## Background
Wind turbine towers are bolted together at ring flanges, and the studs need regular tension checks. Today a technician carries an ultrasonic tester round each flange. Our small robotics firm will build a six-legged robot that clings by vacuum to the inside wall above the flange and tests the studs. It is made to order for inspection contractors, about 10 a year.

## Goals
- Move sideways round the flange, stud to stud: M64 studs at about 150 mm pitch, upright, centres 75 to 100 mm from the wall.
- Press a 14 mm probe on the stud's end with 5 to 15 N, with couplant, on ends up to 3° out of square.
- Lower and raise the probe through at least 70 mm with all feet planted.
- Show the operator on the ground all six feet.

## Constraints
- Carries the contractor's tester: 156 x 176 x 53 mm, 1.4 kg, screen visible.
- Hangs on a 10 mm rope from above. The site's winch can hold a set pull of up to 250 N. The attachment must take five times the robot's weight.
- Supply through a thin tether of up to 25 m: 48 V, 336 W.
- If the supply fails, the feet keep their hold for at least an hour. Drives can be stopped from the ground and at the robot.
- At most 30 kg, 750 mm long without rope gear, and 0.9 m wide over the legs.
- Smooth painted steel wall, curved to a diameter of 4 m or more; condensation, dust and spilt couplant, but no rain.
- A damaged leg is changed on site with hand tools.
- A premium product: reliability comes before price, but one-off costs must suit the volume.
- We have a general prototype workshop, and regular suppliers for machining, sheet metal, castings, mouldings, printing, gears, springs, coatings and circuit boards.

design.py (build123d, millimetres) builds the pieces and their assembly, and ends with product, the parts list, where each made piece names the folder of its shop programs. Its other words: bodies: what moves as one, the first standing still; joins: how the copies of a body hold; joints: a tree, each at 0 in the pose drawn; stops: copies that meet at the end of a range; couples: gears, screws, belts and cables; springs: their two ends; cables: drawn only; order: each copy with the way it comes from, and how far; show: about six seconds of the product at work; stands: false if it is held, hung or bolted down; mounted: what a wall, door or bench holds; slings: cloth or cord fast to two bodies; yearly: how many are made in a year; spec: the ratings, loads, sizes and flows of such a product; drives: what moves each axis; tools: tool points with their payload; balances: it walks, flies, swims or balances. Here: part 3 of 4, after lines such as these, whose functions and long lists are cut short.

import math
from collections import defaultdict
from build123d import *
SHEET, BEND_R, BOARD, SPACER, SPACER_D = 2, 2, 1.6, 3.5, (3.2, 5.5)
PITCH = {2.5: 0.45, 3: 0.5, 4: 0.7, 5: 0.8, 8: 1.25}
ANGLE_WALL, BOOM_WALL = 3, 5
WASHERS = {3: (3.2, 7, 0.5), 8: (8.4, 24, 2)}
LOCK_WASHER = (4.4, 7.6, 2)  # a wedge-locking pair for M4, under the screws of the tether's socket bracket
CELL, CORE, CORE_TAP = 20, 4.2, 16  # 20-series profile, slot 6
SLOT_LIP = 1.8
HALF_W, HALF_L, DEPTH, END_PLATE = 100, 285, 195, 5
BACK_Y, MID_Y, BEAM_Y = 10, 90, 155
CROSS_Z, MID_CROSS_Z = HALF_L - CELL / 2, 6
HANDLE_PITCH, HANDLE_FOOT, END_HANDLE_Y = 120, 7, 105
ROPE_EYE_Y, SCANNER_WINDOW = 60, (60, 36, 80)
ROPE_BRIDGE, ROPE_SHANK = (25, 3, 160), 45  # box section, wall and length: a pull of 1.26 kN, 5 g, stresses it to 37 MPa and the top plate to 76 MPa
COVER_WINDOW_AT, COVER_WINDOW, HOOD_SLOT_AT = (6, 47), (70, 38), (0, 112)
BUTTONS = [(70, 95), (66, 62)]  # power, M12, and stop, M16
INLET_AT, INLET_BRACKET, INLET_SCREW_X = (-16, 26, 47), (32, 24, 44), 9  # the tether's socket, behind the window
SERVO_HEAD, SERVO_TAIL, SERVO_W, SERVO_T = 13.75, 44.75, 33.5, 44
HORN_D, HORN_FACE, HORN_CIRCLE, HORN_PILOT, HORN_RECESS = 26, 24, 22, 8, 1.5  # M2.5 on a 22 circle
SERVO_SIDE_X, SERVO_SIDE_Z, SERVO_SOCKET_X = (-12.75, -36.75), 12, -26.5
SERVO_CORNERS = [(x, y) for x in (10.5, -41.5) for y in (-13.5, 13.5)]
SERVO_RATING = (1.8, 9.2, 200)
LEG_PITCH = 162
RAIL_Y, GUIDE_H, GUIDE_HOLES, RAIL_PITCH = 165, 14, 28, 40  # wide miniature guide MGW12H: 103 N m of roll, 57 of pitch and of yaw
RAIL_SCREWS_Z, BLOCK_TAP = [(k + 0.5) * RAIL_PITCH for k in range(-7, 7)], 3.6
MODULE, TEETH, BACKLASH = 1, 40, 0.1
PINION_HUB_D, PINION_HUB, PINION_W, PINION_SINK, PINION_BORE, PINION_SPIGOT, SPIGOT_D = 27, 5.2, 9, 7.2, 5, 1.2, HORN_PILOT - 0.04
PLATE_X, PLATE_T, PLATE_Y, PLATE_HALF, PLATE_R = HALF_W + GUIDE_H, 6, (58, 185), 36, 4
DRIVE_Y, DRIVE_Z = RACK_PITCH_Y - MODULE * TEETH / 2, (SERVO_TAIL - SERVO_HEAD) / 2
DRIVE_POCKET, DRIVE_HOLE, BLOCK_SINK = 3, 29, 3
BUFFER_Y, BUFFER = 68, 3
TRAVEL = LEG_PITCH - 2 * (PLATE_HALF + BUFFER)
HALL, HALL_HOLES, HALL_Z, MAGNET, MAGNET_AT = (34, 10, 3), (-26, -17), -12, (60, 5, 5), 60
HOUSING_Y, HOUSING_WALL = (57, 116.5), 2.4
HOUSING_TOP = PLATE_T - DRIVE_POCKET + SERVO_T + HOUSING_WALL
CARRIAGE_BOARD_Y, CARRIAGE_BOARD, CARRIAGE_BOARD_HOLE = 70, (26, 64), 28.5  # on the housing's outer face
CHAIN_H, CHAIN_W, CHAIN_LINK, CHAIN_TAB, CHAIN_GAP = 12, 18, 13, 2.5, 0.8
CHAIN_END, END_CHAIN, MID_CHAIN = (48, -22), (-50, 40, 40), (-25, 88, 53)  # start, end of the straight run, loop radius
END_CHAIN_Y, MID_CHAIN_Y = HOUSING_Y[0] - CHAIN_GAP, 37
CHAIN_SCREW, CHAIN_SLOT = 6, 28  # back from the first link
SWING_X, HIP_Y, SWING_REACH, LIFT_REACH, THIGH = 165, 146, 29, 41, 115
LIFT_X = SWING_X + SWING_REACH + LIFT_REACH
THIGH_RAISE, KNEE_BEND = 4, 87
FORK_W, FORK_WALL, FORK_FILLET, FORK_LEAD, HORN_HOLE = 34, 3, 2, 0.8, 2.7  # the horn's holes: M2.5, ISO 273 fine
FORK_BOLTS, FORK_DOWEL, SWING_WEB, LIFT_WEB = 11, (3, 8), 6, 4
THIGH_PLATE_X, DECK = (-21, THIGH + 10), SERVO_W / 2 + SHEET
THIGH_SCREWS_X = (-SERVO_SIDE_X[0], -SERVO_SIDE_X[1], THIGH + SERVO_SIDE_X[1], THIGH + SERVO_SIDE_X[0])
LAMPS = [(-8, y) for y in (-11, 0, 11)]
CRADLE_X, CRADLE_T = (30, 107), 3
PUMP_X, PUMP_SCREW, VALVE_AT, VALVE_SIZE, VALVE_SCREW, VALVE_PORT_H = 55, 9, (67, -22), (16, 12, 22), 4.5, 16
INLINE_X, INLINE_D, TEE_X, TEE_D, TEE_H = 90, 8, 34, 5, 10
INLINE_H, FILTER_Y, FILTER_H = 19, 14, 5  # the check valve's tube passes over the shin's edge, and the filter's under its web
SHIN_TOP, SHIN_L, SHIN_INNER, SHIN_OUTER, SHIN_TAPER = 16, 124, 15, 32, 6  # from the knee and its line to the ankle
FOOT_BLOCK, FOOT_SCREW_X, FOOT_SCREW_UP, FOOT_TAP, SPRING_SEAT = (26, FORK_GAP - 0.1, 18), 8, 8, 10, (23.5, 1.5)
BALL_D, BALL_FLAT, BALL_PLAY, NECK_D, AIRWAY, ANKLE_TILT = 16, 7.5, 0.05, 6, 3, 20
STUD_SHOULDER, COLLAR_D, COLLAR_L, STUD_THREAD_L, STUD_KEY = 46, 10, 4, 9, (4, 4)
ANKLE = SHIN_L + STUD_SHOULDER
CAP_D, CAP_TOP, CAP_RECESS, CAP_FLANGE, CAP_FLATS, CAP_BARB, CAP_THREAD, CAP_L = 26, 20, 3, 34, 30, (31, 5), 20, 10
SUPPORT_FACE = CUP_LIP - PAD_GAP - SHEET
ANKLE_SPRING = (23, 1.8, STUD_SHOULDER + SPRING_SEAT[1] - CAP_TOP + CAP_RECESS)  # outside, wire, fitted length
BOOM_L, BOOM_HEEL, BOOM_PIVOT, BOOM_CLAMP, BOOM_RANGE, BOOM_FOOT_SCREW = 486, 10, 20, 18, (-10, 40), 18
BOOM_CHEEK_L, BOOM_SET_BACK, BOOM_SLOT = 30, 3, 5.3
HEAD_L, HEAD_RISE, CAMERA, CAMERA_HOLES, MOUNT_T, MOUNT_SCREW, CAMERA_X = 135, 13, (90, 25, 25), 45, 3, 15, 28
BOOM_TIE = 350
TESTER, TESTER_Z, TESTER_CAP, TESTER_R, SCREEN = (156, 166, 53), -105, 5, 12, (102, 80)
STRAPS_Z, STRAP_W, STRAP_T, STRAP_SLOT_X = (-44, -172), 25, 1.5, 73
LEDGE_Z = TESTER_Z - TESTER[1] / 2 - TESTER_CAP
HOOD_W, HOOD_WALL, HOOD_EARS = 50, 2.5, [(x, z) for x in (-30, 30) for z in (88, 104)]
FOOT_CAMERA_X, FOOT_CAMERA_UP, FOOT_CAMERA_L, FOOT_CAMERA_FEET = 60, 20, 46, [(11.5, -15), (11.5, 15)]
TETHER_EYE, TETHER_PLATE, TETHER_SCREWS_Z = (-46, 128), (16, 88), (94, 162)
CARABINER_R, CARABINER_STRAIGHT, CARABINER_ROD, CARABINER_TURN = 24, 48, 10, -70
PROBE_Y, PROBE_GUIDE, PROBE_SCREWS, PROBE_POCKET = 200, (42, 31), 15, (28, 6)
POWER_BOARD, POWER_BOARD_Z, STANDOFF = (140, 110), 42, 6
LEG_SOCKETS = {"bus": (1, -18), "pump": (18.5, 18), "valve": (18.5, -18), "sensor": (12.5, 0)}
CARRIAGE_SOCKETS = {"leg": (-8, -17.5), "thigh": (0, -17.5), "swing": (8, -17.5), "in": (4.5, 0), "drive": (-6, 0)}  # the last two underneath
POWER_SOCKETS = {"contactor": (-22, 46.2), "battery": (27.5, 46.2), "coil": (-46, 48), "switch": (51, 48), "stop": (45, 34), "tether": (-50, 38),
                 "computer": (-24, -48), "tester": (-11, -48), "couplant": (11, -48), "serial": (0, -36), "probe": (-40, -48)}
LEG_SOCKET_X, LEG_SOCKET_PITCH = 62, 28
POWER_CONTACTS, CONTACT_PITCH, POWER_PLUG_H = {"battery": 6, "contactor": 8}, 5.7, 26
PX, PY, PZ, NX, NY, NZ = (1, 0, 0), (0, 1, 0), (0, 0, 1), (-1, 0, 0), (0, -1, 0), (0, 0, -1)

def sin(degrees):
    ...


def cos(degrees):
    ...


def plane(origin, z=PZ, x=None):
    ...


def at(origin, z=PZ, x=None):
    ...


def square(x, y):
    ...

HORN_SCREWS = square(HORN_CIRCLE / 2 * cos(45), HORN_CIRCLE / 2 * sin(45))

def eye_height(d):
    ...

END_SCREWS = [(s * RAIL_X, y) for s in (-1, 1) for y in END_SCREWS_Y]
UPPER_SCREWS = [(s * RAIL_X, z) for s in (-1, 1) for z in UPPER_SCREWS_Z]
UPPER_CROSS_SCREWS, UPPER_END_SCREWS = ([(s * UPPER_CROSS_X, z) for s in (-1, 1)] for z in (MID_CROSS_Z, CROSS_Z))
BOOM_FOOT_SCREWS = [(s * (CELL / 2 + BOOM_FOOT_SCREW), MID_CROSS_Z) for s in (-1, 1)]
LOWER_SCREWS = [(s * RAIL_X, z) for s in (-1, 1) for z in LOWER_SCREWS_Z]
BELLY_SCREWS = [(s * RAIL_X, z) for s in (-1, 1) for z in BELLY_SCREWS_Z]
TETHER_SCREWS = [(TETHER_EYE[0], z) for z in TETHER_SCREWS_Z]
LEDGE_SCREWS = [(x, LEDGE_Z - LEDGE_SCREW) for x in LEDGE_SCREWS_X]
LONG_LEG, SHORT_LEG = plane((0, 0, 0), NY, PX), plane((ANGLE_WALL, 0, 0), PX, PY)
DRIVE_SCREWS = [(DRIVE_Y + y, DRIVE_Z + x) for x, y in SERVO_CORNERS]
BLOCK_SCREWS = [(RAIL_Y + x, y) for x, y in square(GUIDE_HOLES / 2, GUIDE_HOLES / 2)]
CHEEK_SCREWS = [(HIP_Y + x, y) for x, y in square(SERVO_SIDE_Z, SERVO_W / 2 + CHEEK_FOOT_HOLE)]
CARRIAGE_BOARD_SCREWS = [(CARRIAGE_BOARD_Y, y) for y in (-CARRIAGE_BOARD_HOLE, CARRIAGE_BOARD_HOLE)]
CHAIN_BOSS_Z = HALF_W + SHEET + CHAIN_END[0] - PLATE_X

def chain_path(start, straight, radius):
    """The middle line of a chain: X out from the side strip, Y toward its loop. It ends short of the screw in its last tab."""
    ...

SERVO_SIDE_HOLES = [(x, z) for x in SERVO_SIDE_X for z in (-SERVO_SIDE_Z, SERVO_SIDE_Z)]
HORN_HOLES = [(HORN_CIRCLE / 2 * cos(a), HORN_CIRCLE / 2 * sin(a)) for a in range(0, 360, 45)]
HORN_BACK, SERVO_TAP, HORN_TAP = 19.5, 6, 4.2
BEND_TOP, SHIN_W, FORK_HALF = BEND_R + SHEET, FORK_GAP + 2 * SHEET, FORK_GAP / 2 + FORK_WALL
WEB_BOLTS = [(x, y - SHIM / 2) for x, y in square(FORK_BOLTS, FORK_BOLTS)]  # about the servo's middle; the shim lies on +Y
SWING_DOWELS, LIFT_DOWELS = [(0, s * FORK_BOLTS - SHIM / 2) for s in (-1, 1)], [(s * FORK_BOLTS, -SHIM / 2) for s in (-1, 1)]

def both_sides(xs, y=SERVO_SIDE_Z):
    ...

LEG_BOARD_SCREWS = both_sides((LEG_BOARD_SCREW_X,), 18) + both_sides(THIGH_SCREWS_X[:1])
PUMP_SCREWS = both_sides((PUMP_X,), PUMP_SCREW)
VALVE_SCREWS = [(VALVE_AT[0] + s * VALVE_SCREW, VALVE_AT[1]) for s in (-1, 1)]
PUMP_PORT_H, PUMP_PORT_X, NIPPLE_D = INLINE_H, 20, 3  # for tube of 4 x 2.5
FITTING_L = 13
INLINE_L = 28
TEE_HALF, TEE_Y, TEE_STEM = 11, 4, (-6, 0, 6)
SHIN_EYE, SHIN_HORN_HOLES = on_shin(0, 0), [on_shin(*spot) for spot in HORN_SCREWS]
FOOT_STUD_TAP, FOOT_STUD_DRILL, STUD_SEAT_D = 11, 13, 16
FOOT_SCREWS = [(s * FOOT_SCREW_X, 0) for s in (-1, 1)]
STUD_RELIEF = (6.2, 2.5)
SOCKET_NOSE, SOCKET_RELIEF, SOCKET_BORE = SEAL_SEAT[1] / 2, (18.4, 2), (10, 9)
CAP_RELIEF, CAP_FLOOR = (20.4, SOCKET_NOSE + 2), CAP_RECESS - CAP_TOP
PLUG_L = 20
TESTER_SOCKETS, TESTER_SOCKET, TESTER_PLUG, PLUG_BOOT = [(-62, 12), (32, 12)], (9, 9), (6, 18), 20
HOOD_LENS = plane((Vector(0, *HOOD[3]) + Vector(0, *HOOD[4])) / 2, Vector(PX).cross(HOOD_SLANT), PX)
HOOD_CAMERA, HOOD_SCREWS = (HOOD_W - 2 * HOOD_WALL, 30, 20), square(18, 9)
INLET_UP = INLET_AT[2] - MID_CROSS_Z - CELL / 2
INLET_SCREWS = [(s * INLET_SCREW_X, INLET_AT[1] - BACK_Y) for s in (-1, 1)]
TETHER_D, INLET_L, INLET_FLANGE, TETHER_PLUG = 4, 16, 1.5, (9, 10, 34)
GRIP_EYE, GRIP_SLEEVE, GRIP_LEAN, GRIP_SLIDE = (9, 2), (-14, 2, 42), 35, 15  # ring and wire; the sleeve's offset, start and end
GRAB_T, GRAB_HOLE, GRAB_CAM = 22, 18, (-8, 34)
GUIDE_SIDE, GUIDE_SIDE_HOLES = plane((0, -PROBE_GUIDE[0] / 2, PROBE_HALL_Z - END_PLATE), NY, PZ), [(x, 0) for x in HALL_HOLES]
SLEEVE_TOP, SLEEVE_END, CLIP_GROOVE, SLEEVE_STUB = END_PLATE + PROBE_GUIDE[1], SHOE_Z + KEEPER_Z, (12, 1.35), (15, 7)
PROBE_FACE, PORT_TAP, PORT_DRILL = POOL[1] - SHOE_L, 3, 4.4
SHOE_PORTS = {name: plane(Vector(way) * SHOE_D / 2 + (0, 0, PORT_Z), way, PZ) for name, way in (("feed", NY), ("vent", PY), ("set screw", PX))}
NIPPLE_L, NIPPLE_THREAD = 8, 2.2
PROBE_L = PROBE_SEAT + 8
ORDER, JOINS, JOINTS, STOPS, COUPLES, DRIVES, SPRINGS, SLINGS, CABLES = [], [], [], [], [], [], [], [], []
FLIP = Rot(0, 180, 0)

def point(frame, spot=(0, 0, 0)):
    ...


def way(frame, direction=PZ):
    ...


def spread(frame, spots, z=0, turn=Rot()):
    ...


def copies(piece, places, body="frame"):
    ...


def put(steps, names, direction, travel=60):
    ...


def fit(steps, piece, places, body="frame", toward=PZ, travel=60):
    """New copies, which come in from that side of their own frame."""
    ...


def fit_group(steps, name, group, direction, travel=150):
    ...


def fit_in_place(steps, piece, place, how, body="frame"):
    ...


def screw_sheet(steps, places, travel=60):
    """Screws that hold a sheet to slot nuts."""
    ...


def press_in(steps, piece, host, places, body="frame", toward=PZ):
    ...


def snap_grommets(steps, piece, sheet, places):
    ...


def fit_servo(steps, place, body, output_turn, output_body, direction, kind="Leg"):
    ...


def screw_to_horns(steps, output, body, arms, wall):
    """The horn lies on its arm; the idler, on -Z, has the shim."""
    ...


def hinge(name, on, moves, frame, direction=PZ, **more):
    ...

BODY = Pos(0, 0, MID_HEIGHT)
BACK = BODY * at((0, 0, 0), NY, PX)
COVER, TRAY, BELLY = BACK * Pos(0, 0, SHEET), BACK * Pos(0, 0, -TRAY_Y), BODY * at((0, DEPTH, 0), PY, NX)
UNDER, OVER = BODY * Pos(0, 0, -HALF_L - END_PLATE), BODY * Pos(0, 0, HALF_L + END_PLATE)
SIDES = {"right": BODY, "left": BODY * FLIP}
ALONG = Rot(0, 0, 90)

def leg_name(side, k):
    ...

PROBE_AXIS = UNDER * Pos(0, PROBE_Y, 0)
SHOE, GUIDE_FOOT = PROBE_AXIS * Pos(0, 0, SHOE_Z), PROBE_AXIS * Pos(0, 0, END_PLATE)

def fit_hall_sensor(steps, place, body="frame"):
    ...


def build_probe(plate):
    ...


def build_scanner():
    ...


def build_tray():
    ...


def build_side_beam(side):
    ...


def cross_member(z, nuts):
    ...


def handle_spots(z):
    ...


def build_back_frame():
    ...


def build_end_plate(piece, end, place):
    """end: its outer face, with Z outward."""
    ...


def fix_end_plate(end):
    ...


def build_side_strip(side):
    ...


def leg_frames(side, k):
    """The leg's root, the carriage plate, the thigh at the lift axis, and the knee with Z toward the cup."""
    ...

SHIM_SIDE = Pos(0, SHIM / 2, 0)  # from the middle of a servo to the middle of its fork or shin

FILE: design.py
def build_carriage(side, k, rack):
    name, (root, plate, _, _) = leg_name(side, k), leg_frames(side, k)
    steps, cover, body, pinion = [], [], f"{name} carriage", f"{name} pinion"
    servo = plate * at((DRIVE_Y, DRIVE_Z, PLATE_T - DRIVE_POCKET + SERVO_T / 2), NZ, PY)
    radius = MODULE * TEETH / 2
    phase = (math.degrees((k * LEG_PITCH + DRIVE_Z) / radius) + 180 / TEETH) % (360 / TEETH)
    horn = servo * Pos(0, 0, HORN_FACE) * Rot(0, 0, phase)
    base, = fit(steps, "Carriage plate", plate, body)
    buffers = [fit(steps, "Buffer", plate * at((BUFFER_Y, s * PLATE_HALF, PLATE_T / 2), (0, -s, 0)), body, NZ)[0] for s in (-1, 1)]
    JOINS.extend([buffer, base, "glue"] for buffer in buffers)
    fit_hall_sensor(steps, plate * at((MID_Y, HALL_Z, 0), NZ, PX), body)
    drive = fit_servo(steps, servo, body, phase, pinion, way(plate), "Drive")
    fit(steps, "Button screw M2.5x8", spread(plate, DRIVE_SCREWS, 0, FLIP), body)
    wheel, = fit(steps, "Pinion", horn, pinion)
    fit(steps, "Cap screw M2.5x10", spread(horn, HORN_SCREWS, PINION_HUB + PINION_W - PINION_SINK), pinion)
    housing, = fit(cover, "Carriage housing", plate, body)
    press_in(cover, "Insert M3x6", housing, spread(plate, CARRIAGE_BOARD_SCREWS, HOUSING_TOP), body)
    press_in(cover, "Insert M3x6", housing, plate * at((HOUSING_Y[0], chain_frame(side, k)[2] * CHAIN_END[1], CHAIN_BOSS_Z), NX), body)
    fit_group(steps, f"{name} housing", cover, way(plate))
    fit(steps, "Button screw M2.5x6", spread(plate, DRIVE_SCREWS, HOUSING_TOP), body)
    fit_group(ORDER, body, steps, way(plate))
    fit(ORDER, "Cap screw M3x6", spread(plate, BLOCK_SCREWS, PLATE_T - BLOCK_SINK), body)
    fit(ORDER, "Hip cheek", [root * at((PLATE_X + PLATE_T, HIP_Y, s * SERVO_W / 2), (0, -s, 0), PX) for s in (-1, 1)], body, PX)
    fit(ORDER, "Button screw M3x8", spread(plate, CHEEK_SCREWS, PLATE_T + ANGLE_WALL), body)
    JOINTS.append({"name": body, "type": "slide", "on": "frame", "moves": body, "at": point(plate, (RAIL_Y, 0, 0)), "axis": way(root), "range": [-TRAVEL, TRAVEL]})
    hinge(pinion, body, pinion, horn)
    COUPLES.append({"follows": pinion, "drive": body, "ratio": round(math.degrees(1 / radius), 5), "between": [wheel, rack]})
    rated, peak, speed = SERVO_RATING
    DRIVES.append({"joint": body, "by": drive, "rated": round(rated * 1000 / radius), "peak": round(peak * 1000 / radius), "speed": round(math.radians(speed) * radius)})
    return buffers


def build_vacuum_set(name, deck):
    steps, body, floor = [], f"{name} thigh", deck * Pos(0, 0, CRADLE_T)
    cradle, = fit(steps, "Pump cradle", deck, body)
    fit(steps, "Vent valve", floor * Pos(VALVE_AT), body)
    fit(steps, "Countersunk screw M3x6", spread(deck, VALVE_SCREWS, 0.04, FLIP), body)
    for s in (-1, 1):
        fit(steps, "Hose fitting", floor * Pos(VALVE_AT) * at((s * VALVE_SIZE[0] / 2, 0, VALVE_PORT_H), (s, 0, 0), PZ), body)
    return steps, cradle


def build_thigh(name, thigh):
    steps, board, body, up = [], [], f"{name} thigh", way(thigh)
    deck, under = thigh * Pos(0, 0, DECK), thigh * Pos(0, 0, -DECK)
    fit(steps, "Thigh plate", under, body)
    lift = fit_servo(steps, thigh * at((0, 0, 0), PY, NX), body, THIGH_RAISE, f"{name} hip", up)
    knee = fit_servo(steps, thigh * at((THIGH, 0, 0), PY, PX), body, KNEE_BEND, f"{name} shin", up)
    fit(steps, "Button screw M2.5x6", spread(under, both_sides(THIGH_SCREWS_X), 0, FLIP), body)
    fit(steps, "Thigh core", thigh * Pos(THIGH / 2, 0), body)
    fit(steps, "Thigh plate", deck * Pos(0, 0, -SHEET), body)
    fit(steps, "Button screw M2.5x6", spread(deck, both_sides(THIGH_SCREWS_X[1:])), body)
    vacuum, cradle = build_vacuum_set(name, deck)
    fit_group(steps, f"{name} vacuum set", vacuum, up)
    fit(steps, "Vacuum pump", deck * Pos(PUMP_X, 0, CRADLE_T), body)
    fit(steps, "Cap screw M3x45", spread(under, PUMP_SCREWS, 0, FLIP), body)
    clipped = [("Check valve", at((INLINE_X, 0, INLINE_H), PX)), ("Filter", at((INLINE_X, FILTER_Y, FILTER_H), PX)), ("Tee", Pos(TEE_X, TEE_Y, TEE_H))]
    for piece, place in clipped:
        JOINS.append([put(steps, copies(piece, [deck * Pos(0, 0, CRADLE_T) * place], body), up)[0], cradle, "snap"])
    fit(steps, "Spacer", spread(deck, LEG_BOARD_SCREWS), body)
    card, = fit(board, "Leg board", deck * Pos(0, 0, SPACER), body)
    JOINS.extend([lamp, card, "solder"] for lamp in fit(board, "Status lamp", spread(deck, LAMPS, SPACER + BOARD), body))
    fit_group(steps, f"{name} board", board, up)
    fit(steps, "Button screw M2.5x10", spread(deck, LEG_BOARD_SCREWS, SPACER + BOARD), body)
    fit(steps, "Lock nut M2.5", spread(deck, LEG_BOARD_SCREWS[:2], -SHEET, FLIP), body, travel=12)
    return steps, lift, knee


def build_shin(name, knee):
    steps, ankle, support, shin, foot = [], [], [], f"{name} shin", f"{name} foot"
    ball, block = knee * Pos(0, 0, ANKLE), knee * Pos(0, 0, SHIN_L)
    seat = block * Pos(0, 0, -SPRING_SEAT[1])
    cap, = fit(ankle, "Ankle cap", ball, foot)
    bellows, _ = put(ankle, [copies(piece, [ball], foot)[0] for piece in ("Cup bellows", "Cup lip")], way(ball))
    JOINS.append([bellows, cap, "snap"])
    fit(steps, "Foot block", block, shin)
    spring, = fit(steps, "Ankle spring", seat, shin)
    fit_group(steps, f"{name} cup", ankle, way(ball))
    fit(steps, "Ball stud", ball, shin, travel=90)
    fit(steps, "Ankle seal", ball, foot)
    socket, = fit(support, "Ankle socket", ball, foot)
    JOINS.append([fit(support, "Cup pad", ball * Pos(0, 0, SUPPORT_FACE), foot)[0], socket, "glue"])
    fit_group(steps, f"{name} support", support, way(ball))
    fit(steps, "Hose fitting", block * Pos(0, 0, -FOOT_BLOCK[2]) * FLIP, shin)
    x, z = SHIN_EYE
    own = at((x, 0, z), (cos(SHIN_TAPER), 0, -sin(SHIN_TAPER)), (-sin(SHIN_TAPER), 0, -cos(SHIN_TAPER)))
    channel, = put(steps, copies("Shin", [knee * own.inverse()], shin), way(knee, PX))
    for s in (-1, 1):
        face = block * at((0, s * SHIN_W / 2, -FOOT_SCREW_UP), (0, s, 0), PX)
        fit(steps, "Button screw M3x10", spread(face, FOOT_SCREWS), shin)
    tilt = [-ANKLE_TILT, ANKLE_TILT]
    JOINTS.append({"name": f"{name} ankle", "type": "ball", "on": shin, "moves": foot, "at": point(ball), "axis": way(ball), "range": {"tilt": tilt, "lean": tilt, "turn": [-180, 180]}})
    SPRINGS.append({"copy": spring, "from": [shin, point(seat)], "to": [foot, point(seat, (0, 0, ANKLE_SPRING[2]))]})
    return steps, channel


def build_leg(side, k):
    name, (root, _, thigh, knee) = leg_name(side, k), leg_frames(side, k)
    carriage, hip, forks = f"{name} carriage", f"{name} hip", []
    web = root * at((SWING_X + SWING_REACH, HIP_Y, 0), PX, PY)
    swing_axis, lift_axis, knee_axis = root * at((SWING_X, HIP_Y, 0), NY, PX), root * at((LIFT_X, HIP_Y, 0), NZ, PX), knee * at((0, 0, 0), NY, PX)
    steps, lift_servo, knee_servo = build_thigh(name, thigh)
    swing_fork, = fit(forks, "Swing fork", web * FLIP * ALONG * SHIM_SIDE, hip)
    press_in(forks, "Dowel 3x8", swing_fork, spread(web * SHIM_SIDE, LIFT_DOWELS, 1 - SWING_WEB), hip)
    lift_fork, = fit(forks, "Lift fork", web * SHIM_SIDE, hip)
    fit(forks, "Button screw M4x10", spread(web * SHIM_SIDE, WEB_BOLTS, LIFT_WEB), hip)
    fit_group(steps, hip, forks, way(root, NX))
    screw_to_horns(steps, lift_axis, hip, lift_fork, FORK_WALL)
    swing_servo = fit_servo(steps, swing_axis, carriage, 0, hip, way(root, NX))
    screw_to_horns(steps, swing_axis, hip, swing_fork, FORK_WALL)
    hinge(f"{name} swing", carriage, hip, swing_axis, range=[-30, 30])
    hinge(f"{name} lift", hip, f"{name} thigh", lift_axis, range=[-60 - THIGH_RAISE, 60 - THIGH_RAISE])
    hinge(f"{name} knee", f"{name} thigh", f"{name} shin", knee_axis, range=[20 - KNEE_BEND, 140 - KNEE_BEND])
    shin, channel = build_shin(name, knee * SHIM_SIDE)
    fit_group(steps, f"{name} shin", shin, way(knee, PX))
    screw_to_horns(steps, knee_axis, f"{name} shin", channel, SHEET)
    fit_group(ORDER, f"{name} leg", steps, way(root, PX))
    for s in (-1, 1):
        face = swing_axis * at((0, s * (SERVO_W / 2 + ANGLE_WALL), 0), (0, s, 0), PX)
        fit(ORDER, "Button screw M2.5x8", spread(face, SERVO_SIDE_HOLES), carriage, travel=30)
    for joint, servo in (("swing", swing_servo), ("lift", lift_servo), ("knee", knee_servo)):
        DRIVES.append({"joint": f"{name} {joint}", "by": servo, **dict(zip(("rated", "peak", "speed"), SERVO_RATING))})


def chain_frame(side, k):
    """Where the chain lies, its size, and the way it loops."""
    place = leg_frames(side, k)[0] * at((HALF_W + SHEET, END_CHAIN_Y if k else MID_CHAIN_Y, 0), NY, PX)
    return place, END_CHAIN if k else MID_CHAIN, k or -1


def build_chain(side, k):
    body, (place, size, hand) = f"{leg_name(side, k)} carriage", chain_frame(side, k)
    plate, pivot = leg_frames(side, k)[1], place * Pos(CHAIN_END[0], hand * CHAIN_END[1], -CHAIN_GAP)
    if not k:
        fit(ORDER, "Chain post", pivot * FLIP, body, NZ)
    chain, = fit(ORDER, {1: "Cable chain A", 0: "Long cable chain", -1: "Cable chain B"}[k], place, toward=PX, travel=80)
    fit(ORDER, "Button screw M3x6", place * at((CHAIN_TAB, hand * (size[0] - CHAIN_SCREW), CHAIN_W / 2), PX), travel=20)
    fit(ORDER, "Spacer", pivot, body, travel=20)  # the bush on which the chain's end swivels
    fit(ORDER, "Washer M3", pivot * Pos(0, 0, SPACER), body, travel=20)
    fit(ORDER, "Button screw M3x10" if k else "Button screw M3x30", pivot * Pos(0, 0, SPACER + WASHERS[3][2]), body)
    SLINGS.append([chain, "frame", body])
    # The board comes last: its two lower sockets are plugged while it is in hand, and the other three lie open.
    fit(ORDER, "Spacer", spread(plate, CARRIAGE_BOARD_SCREWS, HOUSING_TOP), body, travel=20)
    fit(ORDER, "Carriage board", plate * Pos(CARRIAGE_BOARD_Y, 0, HOUSING_TOP + SPACER), body, travel=30)
    fit(ORDER, "Button screw M3x10", spread(plate, CARRIAGE_BOARD_SCREWS, HOUSING_TOP + SPACER + BOARD), body, travel=20)


def clip_together(place, rings):
    """A carabiner, the rings that go in at its open gate and round its lower (-1) or upper (1) bend by an angle, and then the gate."""
    steps, half = [], CARABINER_STRAIGHT / 2
    oval, = fit(steps, "Carabiner", place)
    for names, end, angle in rings:
        path = [way(place, (0, 0, -end * half)), way(place, (80, 0, 0))]
        steps.append({"put": names, "turn": {"at": point(place, (0, 0, end * half)), "axis": way(place, (0, end, 0)), "angle": angle}, "path": path})
        JOINS.append([oval, names[0], "linked"])
    fit(steps, "Carabiner gate", place * Pos(CARABINER_R, 0, 0), toward=PX)  # the gate swings shut on its own hinge
    return steps


TETHER_CLIP = COVER * at((TETHER_EYE[0], TETHER_EYE[1] + CARABINER_STRAIGHT / 2, SHEET + eye_height(5) + 1.2 + CARABINER_R), PY, PZ)
TETHER_GRIP = (TETHER_CLIP * Pos(0, 0, CARABINER_STRAIGHT / 2) * Rot(0, -GRIP_SLIDE, 0) * Pos(0, 0, CARABINER_R) * Rot(-GRIP_LEAN, 0, 0)
               * Pos(0, 0, GRIP_EYE[0] - GRIP_EYE[1] - CARABINER_ROD / 2 - 0.2))

INLET_FOOT = BODY * at((*INLET_AT[:2], MID_CROSS_Z + CELL / 2), PZ, NX)
INLET = INLET_FOOT * at((0, SHEET, INLET_UP), PY, PX)


def build_middle_cross_member():
    nuts = [(4, spread(BACK, UPPER_CROSS_SCREWS[:1])), (5, spread(BACK, BOOM_FOOT_SCREWS)), (4, spread(BACK, UPPER_CROSS_SCREWS[1:])), (4, spread(INLET_FOOT, INLET_SCREWS))]
    steps = cross_member(MID_CROSS_Z, nuts)
    fit(steps, "Socket bracket", INLET_FOOT)
    fit(steps, "Lock washer M4", spread(INLET_FOOT, INLET_SCREWS, SHEET))
    fit(steps, "Button screw M4x8", spread(INLET_FOOT, INLET_SCREWS, SHEET + LOCK_WASHER[2]))
    socket, = fit(steps, "Tether socket", INLET)
    fit(steps, "Button nut", INLET * Pos(0, 0, -SHEET) * FLIP)
    fit_group(ORDER, "middle cross member", steps, NY)
    return socket


FOOT_CAMERAS = [frame * at((FOOT_CAMERA_X, DEPTH + SHEET, 0), NZ, PY) for frame in SIDES.values()]
FOOT_CAMERA_SEAT = at((FOOT_CAMERA_UP, 0, 0), PY, PZ)


def build_belly_cover():
    steps = []
    cover, = fit(steps, "Belly cover", BELLY)
    snap_grommets(steps, "Grommet", cover, BELLY)
    for bracket in FOOT_CAMERAS:
        foot, seat = bracket * Location(SHORT_LEG), bracket * FOOT_CAMERA_SEAT
        fit(steps, "Foot camera bracket", bracket, toward=PX)
        fit(steps, "Button screw M3x10", spread(foot, FOOT_CAMERA_FEET))
        fit(steps, "Lock nut M3", spread(foot, FOOT_CAMERA_FEET, -ANGLE_WALL - SHEET, FLIP))
        fit(steps, "Foot camera", seat, toward=NZ)
        fit(steps, "Button screw M3x6", spread(seat, HOOD_SCREWS, ANGLE_WALL))
    fit_group(ORDER, "belly cover", steps, PY)
    screw_sheet(ORDER, spread(BELLY, BELLY_SCREWS, SHEET))


def build_upper_cover():
    steps, hood, lens = [], [], COVER * Location(HOOD_LENS)
    cover, = fit(steps, "Upper cover", BACK)
    snap_grommets(steps, "Window grommet", cover, BACK * Pos(COVER_WINDOW_AT))
    snap_grommets(steps, "Grommet", cover, BACK * Pos(HOOD_SLOT_AT) * ALONG)
    fit(hood, "Camera hood", COVER)
    hood.append({"put": copies("Hood camera", [lens * Pos(0, 0, -HOOD_WALL)]), "path": [[4 * v for v in way(lens, NZ)], [0, 80, 0]]})
    fit(hood, "Button screw M3x6", spread(lens, HOOD_SCREWS))
    fit_group(steps, "hood", hood, NY)
    fit(steps, "Button screw M3x10", spread(COVER, HOOD_EARS, 3), travel=90)
    fit(steps, "Tether plate", COVER * Pos(TETHER_EYE))
    fit(steps, "Button screw M3x10", spread(COVER, TETHER_SCREWS, SHEET))
    fit(steps, "Lock nut M3", spread(BACK, HOOD_EARS + TETHER_SCREWS, 0, FLIP))
    rings = [(copies("Tether grip", [TETHER_GRIP]), 1, 90 + GRIP_SLIDE), (copies("Tether eye", spread(COVER, [TETHER_EYE], SHEET)), -1, 180)]
    fit_group(steps, "tether clip", clip_together(TETHER_CLIP, rings), NY)
    fit(steps, "Lock nut M5", spread(BACK, [TETHER_EYE], 0, FLIP))
    for piece, spot in zip(("Power button", "Stop button"), BUTTONS):
        fit(steps, piece, COVER * Pos(spot))
    fit(steps, "Button nut", spread(BACK, BUTTONS[:1], 0, FLIP))
    fit(steps, "Stop nut", spread(BACK, BUTTONS[1:], 0, FLIP))
    fit_group(ORDER, "upper cover", steps, NY)
    screw_sheet(ORDER, spread(COVER, UPPER_SCREWS + UPPER_CROSS_SCREWS + UPPER_END_SCREWS))


TESTER_ENDS = [COVER * at((0, TESTER_Z + s * TESTER[1] / 2, TESTER[2] / 2), (0, s, 0), PX) for s in (1, -1)]
TESTER_PLUGS = [TESTER_ENDS[end] * Pos(*TESTER_SOCKETS[n], TESTER_CAP + TESTER_SOCKET[1]) for end, n in ((0, 0), (0, 1), (1, 0))]  # data, supply, probe


def build_tester():
    steps, place = [], COVER * Pos(0, TESTER_Z)
    cover, = fit(steps, "Lower cover", BACK)
    fit(steps, "Tester ledge", COVER * at((0, LEDGE_Z, 0), PZ, NX))
    fit(steps, "Button screw M3x10", spread(COVER, LEDGE_SCREWS, SHEET))
    fit(steps, "Lock nut M3", spread(BACK, LEDGE_SCREWS, 0, FLIP))
    case, top, bottom, _ = put(steps, copies("Tester case", [place]) + copies("Tester cap", TESTER_ENDS) + copies("Tester screen", [place * Pos(0, 8, TESTER[2] - 2)]), NY)
    for z in STRAPS_Z:
        strap = fit_in_place(steps, "Strap", COVER * at((0, z, 0), NY, PX), "threaded")
        JOINS.extend([[strap, case, "tie"], [strap, cover, "tie"]])
    for cap, socket in zip((top, top, bottom), TESTER_PLUGS):
        boot = copies("Plug boot", [socket * Pos(0, 0, TESTER_PLUG[1])]) if socket is TESTER_PLUGS[0] else []
        latch, *_ = put(steps, copies("Tester plug", [socket]) + boot, way(socket))
        JOINS.append([latch, cap, "snap"])  # pushed in by hand; the sleeve that frees the latch is drawn in one with the plug
    fit_group(ORDER, "tester", steps, NY)
    screw_sheet(ORDER, spread(COVER, LOWER_SCREWS), 80)


BOOM_ROOT = BACK * Pos(0, MID_CROSS_Z - BOOM_SET_BACK)
BOOM_END = BOOM_PIVOT - BOOM_HEEL + BOOM_L
HEAD = BOOM_ROOT * at((0, HEAD_RISE, BOOM_END + CELL / 2), PY, PX)
CAMERA_MOUNTS = {"Right camera mount": HEAD * Pos(0, 0, 8), "Left camera mount": HEAD * FLIP}
CAMERA_PLACE = at((CAMERA_X, -CELL / 2, 0), PY, PZ)
PLUG_PLACE = CAMERA_PLACE * at((-CAMERA[0] / 2, 0, 10), NX, PZ)


def build_boom():
    steps, head = [], []
    for piece, s in (("Left boom cheek", -1), ("Right boom cheek", 1)):
        cheek, = fit(ORDER, piece, BOOM_ROOT * at((s * CELL / 2, BOOM_SET_BACK, 0), (0, s, 0), PZ), toward=PX)
    fit(ORDER, "Button screw M5x10", spread(BACK, BOOM_FOOT_SCREWS, BOOM_WALL))
    boom, = fit(steps, "Boom", BOOM_ROOT * Pos(0, 0, BOOM_END - BOOM_L / 2), "boom")
    fit(steps, "Button screw M5x16", BOOM_ROOT * Pos(0, 0, BOOM_END + SLOT_LIP), "boom")
    tie = fit_in_place(steps, "Cable tie", BOOM_ROOT * Pos(0, 0, BOOM_TIE), "tied", "boom")
    JOINS.append([tie, boom, "tie"])
    fit(head, "Head bar", HEAD, "boom")
    spots = [(s * MOUNT_SCREW, 0) for s in (-1, 1)]
    for mount in CAMERA_MOUNTS.values():
        fit(head, "Slot nut M4", spread(mount * at((CELL / 2, 0, 0), PX, PZ), spots), "boom", PX, HEAD_L)
    fit_group(steps, "head bar", head, PZ)
    for piece, mount in CAMERA_MOUNTS.items():
        fit(steps, piece, mount, "boom", PX)
        fit(steps, "Button screw M4x8", spread(mount * at((CELL / 2 + MOUNT_T, 0, 0), PX, PZ), spots), "boom")
        camera, = fit(steps, "Depth camera", mount * CAMERA_PLACE, "boom")
        fit(steps, "Button screw M3x6", spread(mount * CAMERA_PLACE, [(s * CAMERA_HOLES / 2, 0) for s in (-1, 1)], -MOUNT_T, FLIP), "boom")
        JOINS.append([fit(steps, "Camera plug", mount * PLUG_PLACE, "boom")[0], camera, "press"])  # held by the socket's springs
    fit_group(ORDER, "boom", steps, NY)
    pivot, grip = BOOM_ROOT * at((0, 0, BOOM_PIVOT), NX, PZ), CELL / 2 + BOOM_WALL
    bolts = [(0, 0), (BOOM_CLAMP, 0)]
    _, clamp = fit(ORDER, "Button screw M5x40", spread(pivot, bolts, grip), "boom")
    fit(ORDER, "Lock nut M5", spread(pivot, bolts, -grip, FLIP), "boom", travel=30)
    hinge("boom", "frame", "boom", pivot, range=list(BOOM_RANGE), holds_by=[boom, cheek])
    STOPS.extend({"joint": "boom", "at": end, "between": [clamp, cheek]} for end in BOOM_RANGE)


ROPE_EYE = OVER * Pos(0, ROPE_EYE_Y) * Rot(0, 0, CARABINER_TURN + 90)
ROPE_CLIP = ROPE_EYE * Pos(0, 0, eye_height(8) + 5 + CARABINER_R + CARABINER_STRAIGHT / 2)
GRAB = ROPE_CLIP * Pos(0, 0, CARABINER_STRAIGHT / 2 + math.sqrt((CARABINER_R - CARABINER_ROD / 2) ** 2 - (GRAB_T / 2) ** 2) + GRAB_HOLE / 2)


def build_robot():
    bottom, steps = build_end_plate("Bottom plate", UNDER * FLIP, UNDER)
    ORDER.extend(steps)
    build_tray()
    racks = {side: build_side_beam(side) for side in SIDES}
    build_back_frame()
    fix_end_plate(UNDER * FLIP)
    fit(ORDER, "Line eye", UNDER * FLIP * Pos(0, BACK_Y))
    build_scanner()
    build_probe(bottom)
    top, steps = build_end_plate("Top plate", OVER, OVER * Pos(0, 0, -END_PLATE))
    fit_group(ORDER, "top plate", steps, PZ)
    fit(ORDER, "Button screw M5x16", spread(OVER, END_SCREWS))
    fix_end_plate(OVER)
    fit(ORDER, "Rope bridge", OVER * Pos(0, ROPE_EYE_Y, -END_PLATE - ROPE_BRIDGE[0] / 2), toward=NZ, travel=15)
    rings = [(copies("Rope grab", [GRAB]) + copies("Grab lever", [GRAB]), 1, 90), (copies("Rope eye", [ROPE_EYE]), -1, 90)]
    fit_group(ORDER, "rope gear", clip_together(ROPE_CLIP * Rot(0, 0, -90), rings), PZ)
    under_bridge = ROPE_EYE * Pos(0, 0, -END_PLATE - ROPE_BRIDGE[0]) * FLIP
    fit(ORDER, "Large washer M8", under_bridge, travel=16)
    fit(ORDER, "Lock nut M8", under_bridge * Pos(0, 0, WASHERS[8][2]), travel=14)
    inlet = build_middle_cross_member()
    for side, ends in (("right", (bottom, top)), ("left", (top, bottom))):
        build_side_strip(side)
        buffers = {}
        for k in (0, -1, 1):
            buffers[k] = build_carriage(side, k, racks[side])
            build_leg(side, k)
        for k in (-1, 1, 0):
            build_chain(side, k)
            for end, s in enumerate((-1, 1)):
                met = buffers[k + s][1 - end] if k + s in buffers else ends[end]
                STOPS.append({"joint": f"{leg_name(side, k)} carriage", "at": s * TRAVEL, "between": [buffers[k][end], met]})
    build_belly_cover()
    build_upper_cover()
    JOINS.append([fit(ORDER, "Tether plug", INLET * Pos(0, 0, INLET_FLANGE))[0], inlet, "press"])  # held by its push-pull latch
    build_boom()
    build_tester()
    for face, z, screw in ((COVER, CROSS_Z, "Cap screw M5x14"), (BACK, -CROSS_Z, "Cap screw M5x12")):
        fit(ORDER, "Handle", face * Pos(0, z))
        fit(ORDER, screw, spread(face, handle_spots(z), HANDLE_FOOT))


build_robot()


# ---------------------------------------------------------------- cables and tubes
# Rails
#   48 V 7 A      tether, 2 x 0.75 mm2 and 25 m at most, through its grip and a locking plug to the converter; its data rides on the same cores
#   24 V 10 A     converter to the battery, whose six Li-ion cells it floats at 4.0 V: the mean demand. The battery gives the peaks,
#                 and holds the vacuum if the tether fails
#   24 V drive    battery (60 A fuse), power board and a loop through the contactor, 6 mm2 on three or four contacts a pole; a 7.5 A fuse and two cores
#                 of 0.75 mm2 for each leg (1.9 A rated, 9.6 A with all four stalled); a slow 3 A fuse and cores of 0.5 mm2 for each servo lead
#   24 V main     battery, power board, 10 A fuse; behind it a fuse of 0.5 to 2 A for each leg's pump and board, for the computer, the switch,
#                 the tester, the couplant pump, the contactor's coil and the controller, so that one short stops one of them
#   5 V, 3.3 V    both made on the power board, and 5 V on each leg board; the cameras and the scanner take 5 V from the computer's USB
# Each servo has its own driver and encoder, and is on the RS-485 bus: chain cable, carriage board, servo lead; the knee is fed through the lift servo.
# A carriage's Hall sensor is on its drive servo's external port, and the probe's on the power board.
# Pump, vent valve, pressure sensor and lamps of a leg are on its leg board, which has its own lead from the carriage board.
# The contactor's coil is in series with both contacts of the stop button and with the converter's relay, which opens when the operator cuts the tether's supply.
# Either cuts the drive rail and leaves the pumps running; the taut rope already carries the body. The drive rail holds the contactor in by itself:
# a reset of the controller doesn't drop it, and after a stop only a start pulse brings it back. The power button acts when it is held for 3 s.
# A lead of several cores is drawn as one cable, and its plugs are left off; the rope and the tubes are among the cables too
LEAD, GREY_LEAD, RED_LEAD, TUBE = "black rubber", "#b8bab8 plastic", "#d8442c plastic", "#c8604c plastic"


def on(body, frame, *spots):
    return [(body, Vector(point(frame, spot))) for spot in spots]


def cable(d, finish, *runs):
    spots = [spot for run in runs for spot in run]
    chords = [(b - a).normalized() for (_, a), (_, b) in zip(spots, spots[1:])]
    ways = [(a + b).normalized() for a, b in zip(chords[:1] + chords, chords + chords[-1:])]
    CABLES.append({"d": d, "finish": finish, "through": [[body, [round(v, 2) for v in spot], [round(v, 3) for v in heading]] for (body, spot), heading in zip(spots, ways)]})


def plug(body, board, spot, rise=14):
    """From a socket on a board, straight up."""
    return on(body, board, (*spot, BOARD), (*spot, BOARD + rise))


POWER_FRAME = TRAY * Pos(0, POWER_BOARD_Z, SHEET + STANDOFF)
TO_CHAIN = {"upper": [(65, 48, 70.5), (75, 43, 73)], "lower": [(63, 43, 4), (65, 42, -44), (73, 45, -67)],
            "right middle": [(64, 41, 47), (74, 30, 58)], "left middle": [(63, 43, 34), (64, 30, -30), (73, 28, -54)]}


def curl(path, height, drop, radius=14, steps=7):
    """From a chain's last link, round through the housing's window and up toward the board."""
    start, heading = path @ 1, path % 1
    centre, sweep = start + heading.rotate(Axis.Z, -90) * radius, math.degrees(math.atan2(heading.Y, heading.X)) % 360
    shares = [n / steps for n in range(1, steps + 1)]
    return [centre + (start - centre).rotate(Axis.Z, -sweep * t) + (0, 0, height - drop * (1 - cos(180 * t)) / 2) for t in shares]


def wire_leg(side, k):
    name, (root, plate, thigh, knee) = leg_name(side, k), leg_frames(side, k)
    carriage, limb, shin = f"{name} carriage", f"{name} thigh", f"{name} shin"
    split, card, floor = plate * Pos(CARRIAGE_BOARD_Y, 0, HOUSING_TOP + SPACER), thigh * Pos(0, 0, DECK + SPACER), thigh * Pos(0, 0, DECK + CRADLE_T)
    place, size, hand = chain_frame(side, k)
    path, s, middle = chain_path(*size), way(SIDES[side], PX)[0], CHAIN_W / 2
    links = [(spot.X, hand * spot.Y, middle) for spot in (path @ (n / 12) for n in range(13))]
    inside = [(x, hand * (size[0] + y), middle) for x, y in ((-14, -36), (-1, -28), (6, -12))]
    inboard = on("frame", BODY, *((s * x, y, z) for x, y, z in TO_CHAIN.get(name) or TO_CHAIN[name.split()[1]]))
    drop = CARRIAGE_BOARD_Y + CARRIAGE_SOCKETS["in"][0] - (END_CHAIN_Y if k else MID_CHAIN_Y) + middle
    bend = [(spot.X, hand * spot.Y, spot.Z) for spot in curl(path, middle, drop)]
    socket = plug("frame", POWER_FRAME, (s * LEG_SOCKET_X, s * k * LEG_SOCKET_PITCH))
    below = {port: on(carriage, split, (*CARRIAGE_SOCKETS[port], -8), (*CARRIAGE_SOCKETS[port], 0)) for port in ("in", "drive")}
    cable(5, LEAD, socket, inboard, on("frame", place, *inside, *links[:6]), on(carriage, place, *links[6:], *bend), below["in"])
    cable(4, LEAD, on(carriage, plate, (84, DRIVE_Z + SERVO_SOCKET_X, 25), (74, -9.5, 26.5), (66.5, -4, 34)), below["drive"])
    cable(1.5, LEAD, on(carriage, plate, (69, HALL_Z + HALL[1] / 2, -1.5), (69, 2, -1.5), (69, 11, 0), (71, 16, 7), (75, 17, 12), (DRIVE_Y - SERVO_W / 2, 17, 14)))
    cable(4, LEAD, plug(carriage, split, CARRIAGE_SOCKETS["swing"], 9), on(carriage, root, (191, 86, -21), (192, 104, -32), (174, 124, -43), (153, 139, -44), (140, 145, -31), (138.5, HIP_Y, -21), (138.5, HIP_Y, -13)))
    cable(4, LEAD, plug(carriage, split, CARRIAGE_SOCKETS["thigh"]), on(carriage, root, (200, 61, -15), (220, 45, -13), (247, 42, -14)), on(limb, thigh, (32, -10, 74), (28, -6, 46), (26.5, -2, 24), (26.5, -2, 13)))
    cable(3, LEAD, plug(carriage, split, CARRIAGE_SOCKETS["leg"]), on(carriage, root, (198, 55, -20), (214, 46, -24), (234, 46, -27)), on(limb, thigh, (12, -24, 76)), plug(limb, card, LEG_SOCKETS["bus"], 22)[::-1])
    cable(4, LEAD, on(limb, thigh, *((x, 0, z) for x, z in ((26.5, -13), (27.2, -21), (31.5, -29), (42, -33), (73, -33), (83.5, -29), (87.8, -21), (88.5, -13)))))
    for finish, pole in ((RED_LEAD, -1), (LEAD, 1)):
        pins = card * Pos(pole, 0)
        cable(1.3, finish, plug(limb, pins, LEG_SOCKETS["pump"], 10), on(limb, floor * Pos(0, 0, -pole), (28, 16, 26), (36, 9, 29), (PUMP_X - 12.5, 5, 29)))
        cable(1.3, finish, plug(limb, pins, LEG_SOCKETS["valve"], 8), on(limb, floor * Pos(0, 0, -pole), (27, -24, 16), (42, -26, 7), (VALVE_AT[0] - 8, VALVE_AT[1], 6)))
    # Vacuum: cup, filter, tee to the sensor, vent valve, check valve, pump. The cup's tube lies round the knee's servo, inside the shin's web,
    # and bows toward the shin's open side: that slack lets the knee bend fully.
    outer, inner, port = INLINE_X + INLINE_L / 2, INLINE_X - INLINE_L / 2, VALVE_SIZE[0] / 2 + FITTING_L
    top, over_knee = SHIN_L - FOOT_BLOCK[2] - FITTING_L, thigh * Pos(THIGH, FILTER_Y, 0)
    bow = [(x, -FILTER_Y, z) for x, z in ((-15, 59), (-10, 47), (3, 40), (16, 32), (23, 16))]
    cable(4, TUBE, on(shin, knee * SHIM_SIDE, (0, 0, top), (0, 0, top - 4), (-3, -3, 79), (-13, -10, 70), *bow),
          on(limb, over_knee, (22.5, 0, 10), (12, 0, 21.6), (0, 0, 25.6)), on(limb, floor, (outer, FILTER_Y, FILTER_H)))
    cable(4, TUBE, on(limb, floor, (inner, FILTER_Y, FILTER_H), (inner - 6, 17, FILTER_H), (60, 28, 7), (47, 31, 9), (36, 24, 10), (TEE_X, TEE_Y + TEE_HALF, TEE_H)))
    cable(4, TUBE, on(limb, floor, (TEE_X, TEE_Y - TEE_HALF, TEE_H), (34.6, -12, 11), (39, -19.5, 14), (VALVE_AT[0] - port, VALVE_AT[1], VALVE_PORT_H)))
    cable(4, TUBE, on(limb, floor, (VALVE_AT[0] + port, VALVE_AT[1], VALVE_PORT_H), (102, -25, 20), (113, -23, 25), (119, -12, 26), (114, -2.5, 21), (outer, 0, INLINE_H)))
    cable(4, TUBE, on(limb, floor, (inner, 0, INLINE_H), (PUMP_X + PUMP_PORT_X, 0, INLINE_H)))
    cable(4, TUBE, on(limb, floor, (TEE_X + TEE_STEM[0], TEE_Y, TEE_H + TEE_STEM[2]), (22, 3, 19)), on(limb, card, (*LEG_SOCKETS["sensor"], BOARD + 10), (*LEG_SOCKETS["sensor"], BOARD + 3)))


def fixed(*spots):
    return on("frame", BODY, *spots)


def from_board(socket):
    return plug("frame", POWER_FRAME, POWER_SOCKETS[socket])


def wire_body():
    # Safety rope and tether
    cable(10, "#c8909c fabric", on("frame", GRAB, (-4, 0, 130), (-2, 0, 44), (20, 0, 23), (42, 0, 40), (74, 0, 76), (150, 0, 98)))
    aside, start, end = GRIP_SLEEVE
    cable(TETHER_D, LEAD, fixed((420, 20, 312), (240, 18, 298), (110, 14, 296), (40, 10, 297), (10, -5, 295), (-4, -16, 274)), on("frame", TETHER_GRIP, (0, aside, end + 4), (0, aside, end), (0, aside, start)),
          fixed((-72, -30, 172), (-82, -12, 122), (-68, -12, 76), (-46, -30, 56), (-26, -34, 49)), on("frame", INLET, (0, 0, INLET_FLANGE + TETHER_PLUG[2] + 10), (0, 0, INLET_FLANGE + TETHER_PLUG[2])))
    cable(TETHER_D, LEAD, on("frame", INLET, (0, 0, -INLET_L)), fixed((-17, 48, 50), (-24, 53, 61), (-36, 45, 75), (-52, 28, 96), (-62, 30, 134), (-66, 56, 150), (-66, 80, 152), (-61, 97, 157), (-48, 102, 162)))
    cable(3, GREY_LEAD, fixed((-48, 102, 178), (-62, 96, 172), (-66, 80, 164), (-64, 66, 172), (-50, 64, 182)))
    # Supply
    cable(6, RED_LEAD, fixed((38, 104, 90), (38, 104, 45)))
    for finish, pole in ((LEAD, -1), (RED_LEAD, 1)):
        for s, socket, colour, tail in ((1, "battery", finish, ((60, 112, 52), (42, 112, 34))), (-1, "contactor", RED_LEAD, ((-52, 112, 78), (-28, 110, 68)))):
            x, z = POWER_SOCKETS[socket]
            spot = (x, z - pole * CONTACT_PITCH / 2) if socket == "battery" else (x + pole * CONTACT_PITCH, z)
            arch = [(x + s * 5, 25, 97), (s * 41, 21, 115), (s * 55, 34, 125), (s * 65, 54, 130), (s * 65, 80, 130), (s * 65, 103, 122), (s * 65, 112, 100)]
            cable(5.5, colour, plug("frame", POWER_FRAME, spot, POWER_PLUG_H), fixed(*((u + 3 * pole, v, w - 2.5 * s * pole) for u, v, w in arch), *((u, v + 3 * pole, w) for u, v, w in tail)))
    cable(2.5, LEAD, from_board("coil"), fixed((-54, 48, 112), (-70, 60, 138), (-72, 80, 141), (-73, 92, 124), (-60, 92, 80), (-28, 92, 62)))
    cable(2.5, LEAD, from_board("tether"), fixed((-52, 44, 94), (-49, 50, 128), (-58, 64, 143), (-60, 80, 144), (-57, 92, 144), (-48, 97, 144)))
    power, stop = (fixed((x, deep - SHEET, z), (x - 1, 27, z)) for (x, z), deep in zip(BUTTONS, (18, 24)))
    cable(3, LEAD, stop, fixed((57, 41, 71)), from_board("stop")[::-1])
    cable(3, LEAD, power, fixed((69, 48, 118), (68, 66, 148), (67, 80, 154), (66, 104, 144), (64, 122, 90), (58, 126, 34), (42, 126, 16)))
    cable(3, LEAD, from_board("switch"), fixed((49, 47, 98), (44, 48, 114), (38, 62, 142), (38, 64, 160)))
    cable(3, LEAD, from_board("computer"), fixed((-24, 46, -22), (-24, 54, -44), (-24, 56, -60)))
    cable(3, LEAD, from_board("serial"), fixed((4, 44, -14), (14, 52, -44), (14, 54, -60)))
    cable(2.5, LEAD, from_board("couplant"), fixed((30, 40, -24), (64, 44, -60), (66, 50, -170), (50, 52, -200), (42, 52, -217)))
    # Data
    cable(4, GREY_LEAD, fixed((-20, 64, 160), (-20, 56, 140), (-36, 30, 100), (-44, 30, 0), (-42, 44, -40), (-42, 48, -60)))
    cable(3, LEAD, on("frame", COVER * Location(HOOD_LENS), (0, 0, -HOOD_WALL - HOOD_CAMERA[2])), fixed((0, -16, 111), (0, 0, 112), (0, 24, 100), (2, 38, 40), (-6, 42, -30), (-8, 44, -60)))
    cable(3, LEAD, fixed((0, 52, -170), (-6, 48, -200), (-14, 48, -262), (-14, 50, -284)))
    # The middle feet's cameras: in through the belly cover, over battery and tank, and through the tray's lower window to the computer
    runs = [((16, 215, 1), (7, 208, 3), (3, 196, 3), (3, 182, -8), (0, 170, -50), (-14, 162, -130), (-44, 146, -184), (-48, 120, -208), (-40, 95, -213), (-33, 80, -214), (-31, 67, -203), (-28, 57, -184), (-28, 56, -170)),
            ((-16, 215, -1), (-7, 208, -5), (-3, 196, -6), (-5, 182, -18), (-10, 170, -55), (-24, 162, -126), (-54, 146, -180), (-57, 118, -206), (-47, 94, -213), (-39.5, 80, -215), (-40, 68, -203), (-38, 57, -184), (-38, 56, -170))]
    for bracket, run in zip(FOOT_CAMERAS, runs):
        cable(3, LEAD, on("frame", bracket * FOOT_CAMERA_SEAT, (0, 0, -HOOD_CAMERA[2]), (0, 0, -HOOD_CAMERA[2] - 10)), fixed(*run))
    data, supply, echo = (on("frame", socket, (0, 0, length), (0, 0, length + 8)) for socket, length in zip(TESTER_PLUGS, (TESTER_PLUG[1] + PLUG_BOOT, TESTER_PLUG[1], TESTER_PLUG[1])))
    cable(4, GREY_LEAD, data, fixed((-52, -20, 55), (-22, -28, 65), (12, -26, 63), (28, -12, 55), (28, 8, 52), (20, 28, 70), (12, 46, 130), (10, 62, 160)))
    cable(3, GREY_LEAD, supply, fixed((32, -26, 29), (31, -42, 26), (26, -60, -6), (14, -63, -60), (50, -60, -100), (82, -52, -135), (88, -36, -180), (76, -30, -238),
                                      (62, -10, -250), (68, 14, -228), (72, 30, -170), (70, 28, -50), (30, 30, -12)), from_board("tester")[::-1])
    cable(3, GREY_LEAD, echo, fixed((-54, -22, -246), (-44, 20, -246), (-37, 80, -238), (-22, 138, -216), (-5, PROBE_Y - 12, -212)),
          on("probe", PROBE_AXIS, (0, 0, 62), (0, 0, SLEEVE_TOP + SLEEVE_STUB[1]), (0, 0, 0)), on("probe shoe", SHOE, (0, 0, PROBE_FACE + PROBE_L)))
    cable(2, LEAD, on("frame", GUIDE_FOOT * Location(GUIDE_SIDE), (-10, HALL[1] / 2, 1.5), (-10, 14, 2)), fixed((-32, 140, -246), (-38, 104, -230), (-39, 80, -226), (-48, 58, -208), (-62, 54, -150), (-60, 48, -50), (-44, 46, -18)), from_board("probe")[::-1])
    # Couplant: tank, pump, and through the bottom plate to the shoe
    cable(3, "clear", fixed((-20, 104, -200), (-26, 98, -214), (-30, 80, -222), (-22, 56, -228), (8, 44, -233)))
    cable(3, "clear", fixed((8, 44, -247), (-20, 56, -250), (-28, 80, -250), (-14, 112, -258), (-2, 122, -288), (0, 126, -322)),
          on("probe shoe", SHOE * Location(SHOE_PORTS["feed"]), (0, 0, NIPPLE_L + 18), (0, 0, NIPPLE_L), (0, 0, 2.5)))
    # The depth cameras' leads run along the boom
    right, left = (on("boom", mount * PLUG_PLACE, (0, 0, PLUG_L), (0, 0, PLUG_L + 12)) for mount in CAMERA_MOUNTS.values())
    cable(4, RED_LEAD, right, on("boom", BOOM_ROOT, (26, -67, 494), (22, -64, 474), (18, -48, 444), (15, -24, 408), (13, -7, 378), (12, -2, BOOM_TIE + 6), (12, -2, BOOM_TIE - 2), (15, 8, 300), (10, 14, 240), (2, 14, 110), (0, 22, 56)),
          fixed((2, -20, 38), (6, 6, 36), (14, 28, 26), (28, 36, -20), (30, 44, -60)))
    cable(4, RED_LEAD, left, on("boom", BOOM_ROOT, (-25, 103, 494), (-18, 102, 470), (-6, 86, 438), (12, 36, 400), (12, 2, BOOM_TIE + 6), (12, 2, BOOM_TIE - 2), (19, -22, 314), (15, -54, 280), (15, -30, 240), (15, -2, 190), (14, 14, 110), (12, 24, 56)),
          fixed((12, -20, 36), (16, 6, 34), (28, 28, 24), (42, 36, -20), (44, 44, -60)))


wire_body()
for leg_side in SIDES:
    for leg_index in (-1, 0, 1):
        wire_leg(leg_side, leg_index)


# ---------------------------------------------------------------- the pieces
def made(material, finish, folder=None, **more):
    return {"material": material, "finish": finish, "folder": folder, **more}


def bought(name, finish, grams, material=None, **more):
    return {"bought": name, "finish": finish, "grams": grams, **({"material": material} if material else {}), **more}


def thread(d, start, end, male=False, pitch=None):
    return {"male": male, "d": d, "pitch": pitch or PITCH[d], "from": list(start), "to": list(end)}


def tapped(face, spots, d, depth):
    return [thread(d, face.from_local_coords((x, y, 0)), face.from_local_coords((x, y, -depth))) for x, y in spots]


EXTRUDED, PLATE, BENT, STAINLESS, ACETAL = "aluminium 6063-T6", "aluminium 6061-T6", "aluminium 5052-H32", "stainless steel 303", "acetal (POM)"
BRIGHT, BLACK, NYLON, STEEL = "aluminium", "#202224 paint", "#1c1e20 plastic", "stainless steel"
UNDERSIDE = plane((0, 0, 0), NZ, PX)
SERVO = "bus servo XH540-V270, 24 V 2.4 A, 272:1, 9.2 N m at stall, absolute encoder, RS-485"
SERVOS = {"Leg": SERVO, "Drive": SERVO + ", set to many turns"}
GUIDE = "wide miniature linear guide MGW12H, rail with three blocks"
CUP = "bellows suction cup 70 with push-on neck 26"
CHAIN = "cable chain 12 x 18, least radius 18, with crossbars that snap open and end brackets"
TESTER_LATCH = "push-pull plug 9 mm on its lead"
BOLT_TESTER = "ultrasonic bolt tester with touch screen, 24 V 10 W"
OVAL, ROPE_GRAB = "oval locking carabiner 25 kN", "rope grab for 10 mm rope"
CASE_THREADS = [t for s in (1, -1) for t in tapped(plane((0, 0, s * SERVO_T / 2), (0, 0, s), PX), SERVO_CORNERS, 2.5, SERVO_TAP) + tapped(plane((0, s * SERVO_W / 2, 0), (0, s, 0), PX), SERVO_SIDE_HOLES, 2.5, SERVO_TAP)]
HORN_THREADS = [t for s in (1, -1) for t in tapped(plane((0, 0, s * HORN_FACE), (0, 0, s), PX), HORN_HOLES, 2.5, HORN_TAP)]
STANDARDS = {"Cap screw": "ISO4762", "Button screw": "ISO7380", "Countersunk screw": "ISO10642", "Set screw": "ISO4026", "Tapping screw": "TAPPING", "Washer": "ISO7089",
             "Lock nut": "ISO10511", "Clinch nut": "CLINCH", "Dowel": "ISO2338"}

PIECES = {
    **{name: made(EXTRUDED, BRIGHT) for name in ("Back rail", "Mid rail", "Side beam", "Cross member", "Boom", "Head bar", "Hip cheek", "Wheel bracket", "Left boom cheek", "Right boom cheek", "Rope bridge", "Foot camera bracket")},
    **{name: made(PLATE, BRIGHT) for name in ("Top plate", "Bottom plate", "Carriage plate", "Swing fork", "Lift fork", "Pilot bush")},
    **{name: made(BENT, BRIGHT) for name in ("Side strip", "Thigh plate", "Shin")},
    **{name: made(BENT, BLACK) for name in ("Lower cover", "Belly cover", "Tray", "Tester ledge", "Tether plate", "Socket bracket", "Probe keeper")},
    **{name: made("PA12", NYLON) for name in ("Carriage housing", "Thigh core", "Pump cradle", "Chain post", "Wheel", "Camera hood", "Scanner mount")},
    **{name: made("FR4", "#14452c plastic") for name in ("Leg board", "Carriage board", "Power board")},
    **{name: made(STAINLESS, STEEL) for name in ("Rack", "Pinion", "Wheel bush", "Spacer")},
    **{name: made("stainless steel 304", STEEL) for name in ("Ankle spring", "Probe spring", "Horn shim")},
    "Upper cover": made(BENT, "#3c3e42 paint"),
    "Right camera mount": made("PA12", "#d8cc30 plastic", "camera_mount"),
    "Left camera mount": made("PA12", "#404040 plastic", "camera_mount"),
    "Probe guide": made(PLATE, BLACK),
    "Probe sleeve": made(ACETAL, NYLON),
    "Probe shoe": made(PLATE, BRIGHT),
    "Cup pad": made("rubber NBR", "black rubber"),
    "Foot block": made(PLATE, BRIGHT, threads=[thread(8, (0, 0, 0), (0, 0, -FOOT_STUD_TAP))]),
    "Ball stud": made(STAINLESS, STEEL, threads=[thread(8, (0, 0, -STUD_SHOULDER - STUD_RELIEF[1]), (0, 0, -STUD_SHOULDER - STUD_THREAD_L), True)]),
    "Ankle cap": made(PLATE, BRIGHT, threads=[thread(CAP_THREAD, (0, 0, CAP_RELIEF[1]), (0, 0, CAP_L), pitch=1)]),
    "Ankle socket": made(PLATE, BRIGHT, threads=[thread(CAP_THREAD, (0, 0, SOCKET_NOSE), (0, 0, CAP_L - SOCKET_RELIEF[1]), True, 1)]),
    **{f"{kind} servo case": bought(name, "#232628 paint", 150, threads=CASE_THREADS) for kind, name in SERVOS.items()},
    **{f"{kind} servo output": bought(name, "#8c9094 paint", 20, threads=HORN_THREADS) for kind, name in SERVOS.items()},
    "Guide rail": bought(GUIDE, STEEL, 846),
    "Guide block": bought(GUIDE, STEEL, 103, threads=tapped(Plane.XY.offset(GUIDE_H), square(GUIDE_HOLES / 2, GUIDE_HOLES / 2), 3, BLOCK_TAP)),
    "Cable chain A": bought(CHAIN, "#2a302e plastic", 32, "PA6"),
    "Cable chain B": bought(CHAIN, "#2a302e plastic", 32, "PA6"),
    "Long cable chain": bought(CHAIN + ", long", "#2a302e plastic", 44, "PA6"),
    "Hall sensor": bought("flat linear Hall sensor 3.3 V with lead", NYLON, 3, "PA6"),
    "Bar magnet": bought("neodymium bar magnet 60 x 5 x 5", STEEL, 11),
    "Ring magnet": bought("bonded ring magnet 25 x 15 x 3", "#3a3c3e plastic", 5),
    "Couplant nipple": bought("hose nipple M3 with seal ring, for 3 mm tube", STEEL, 0.5, threads=[thread(3, (0, 0, 0), (0, 0, -NIPPLE_THREAD), True)]),
    "Cup bellows": bought(CUP, "#2fb45a plastic", 24, "TPU"),
    "Cup lip": bought(CUP, "black rubber", 12, "rubber NBR"),
    "Vacuum pump": bought("diaphragm vacuum pump 24 V 0.2 A, 70 kPa", "#26302e plastic", 62, threads=tapped(UNDERSIDE, both_sides((0,), PUMP_SCREW), 3, 5)),
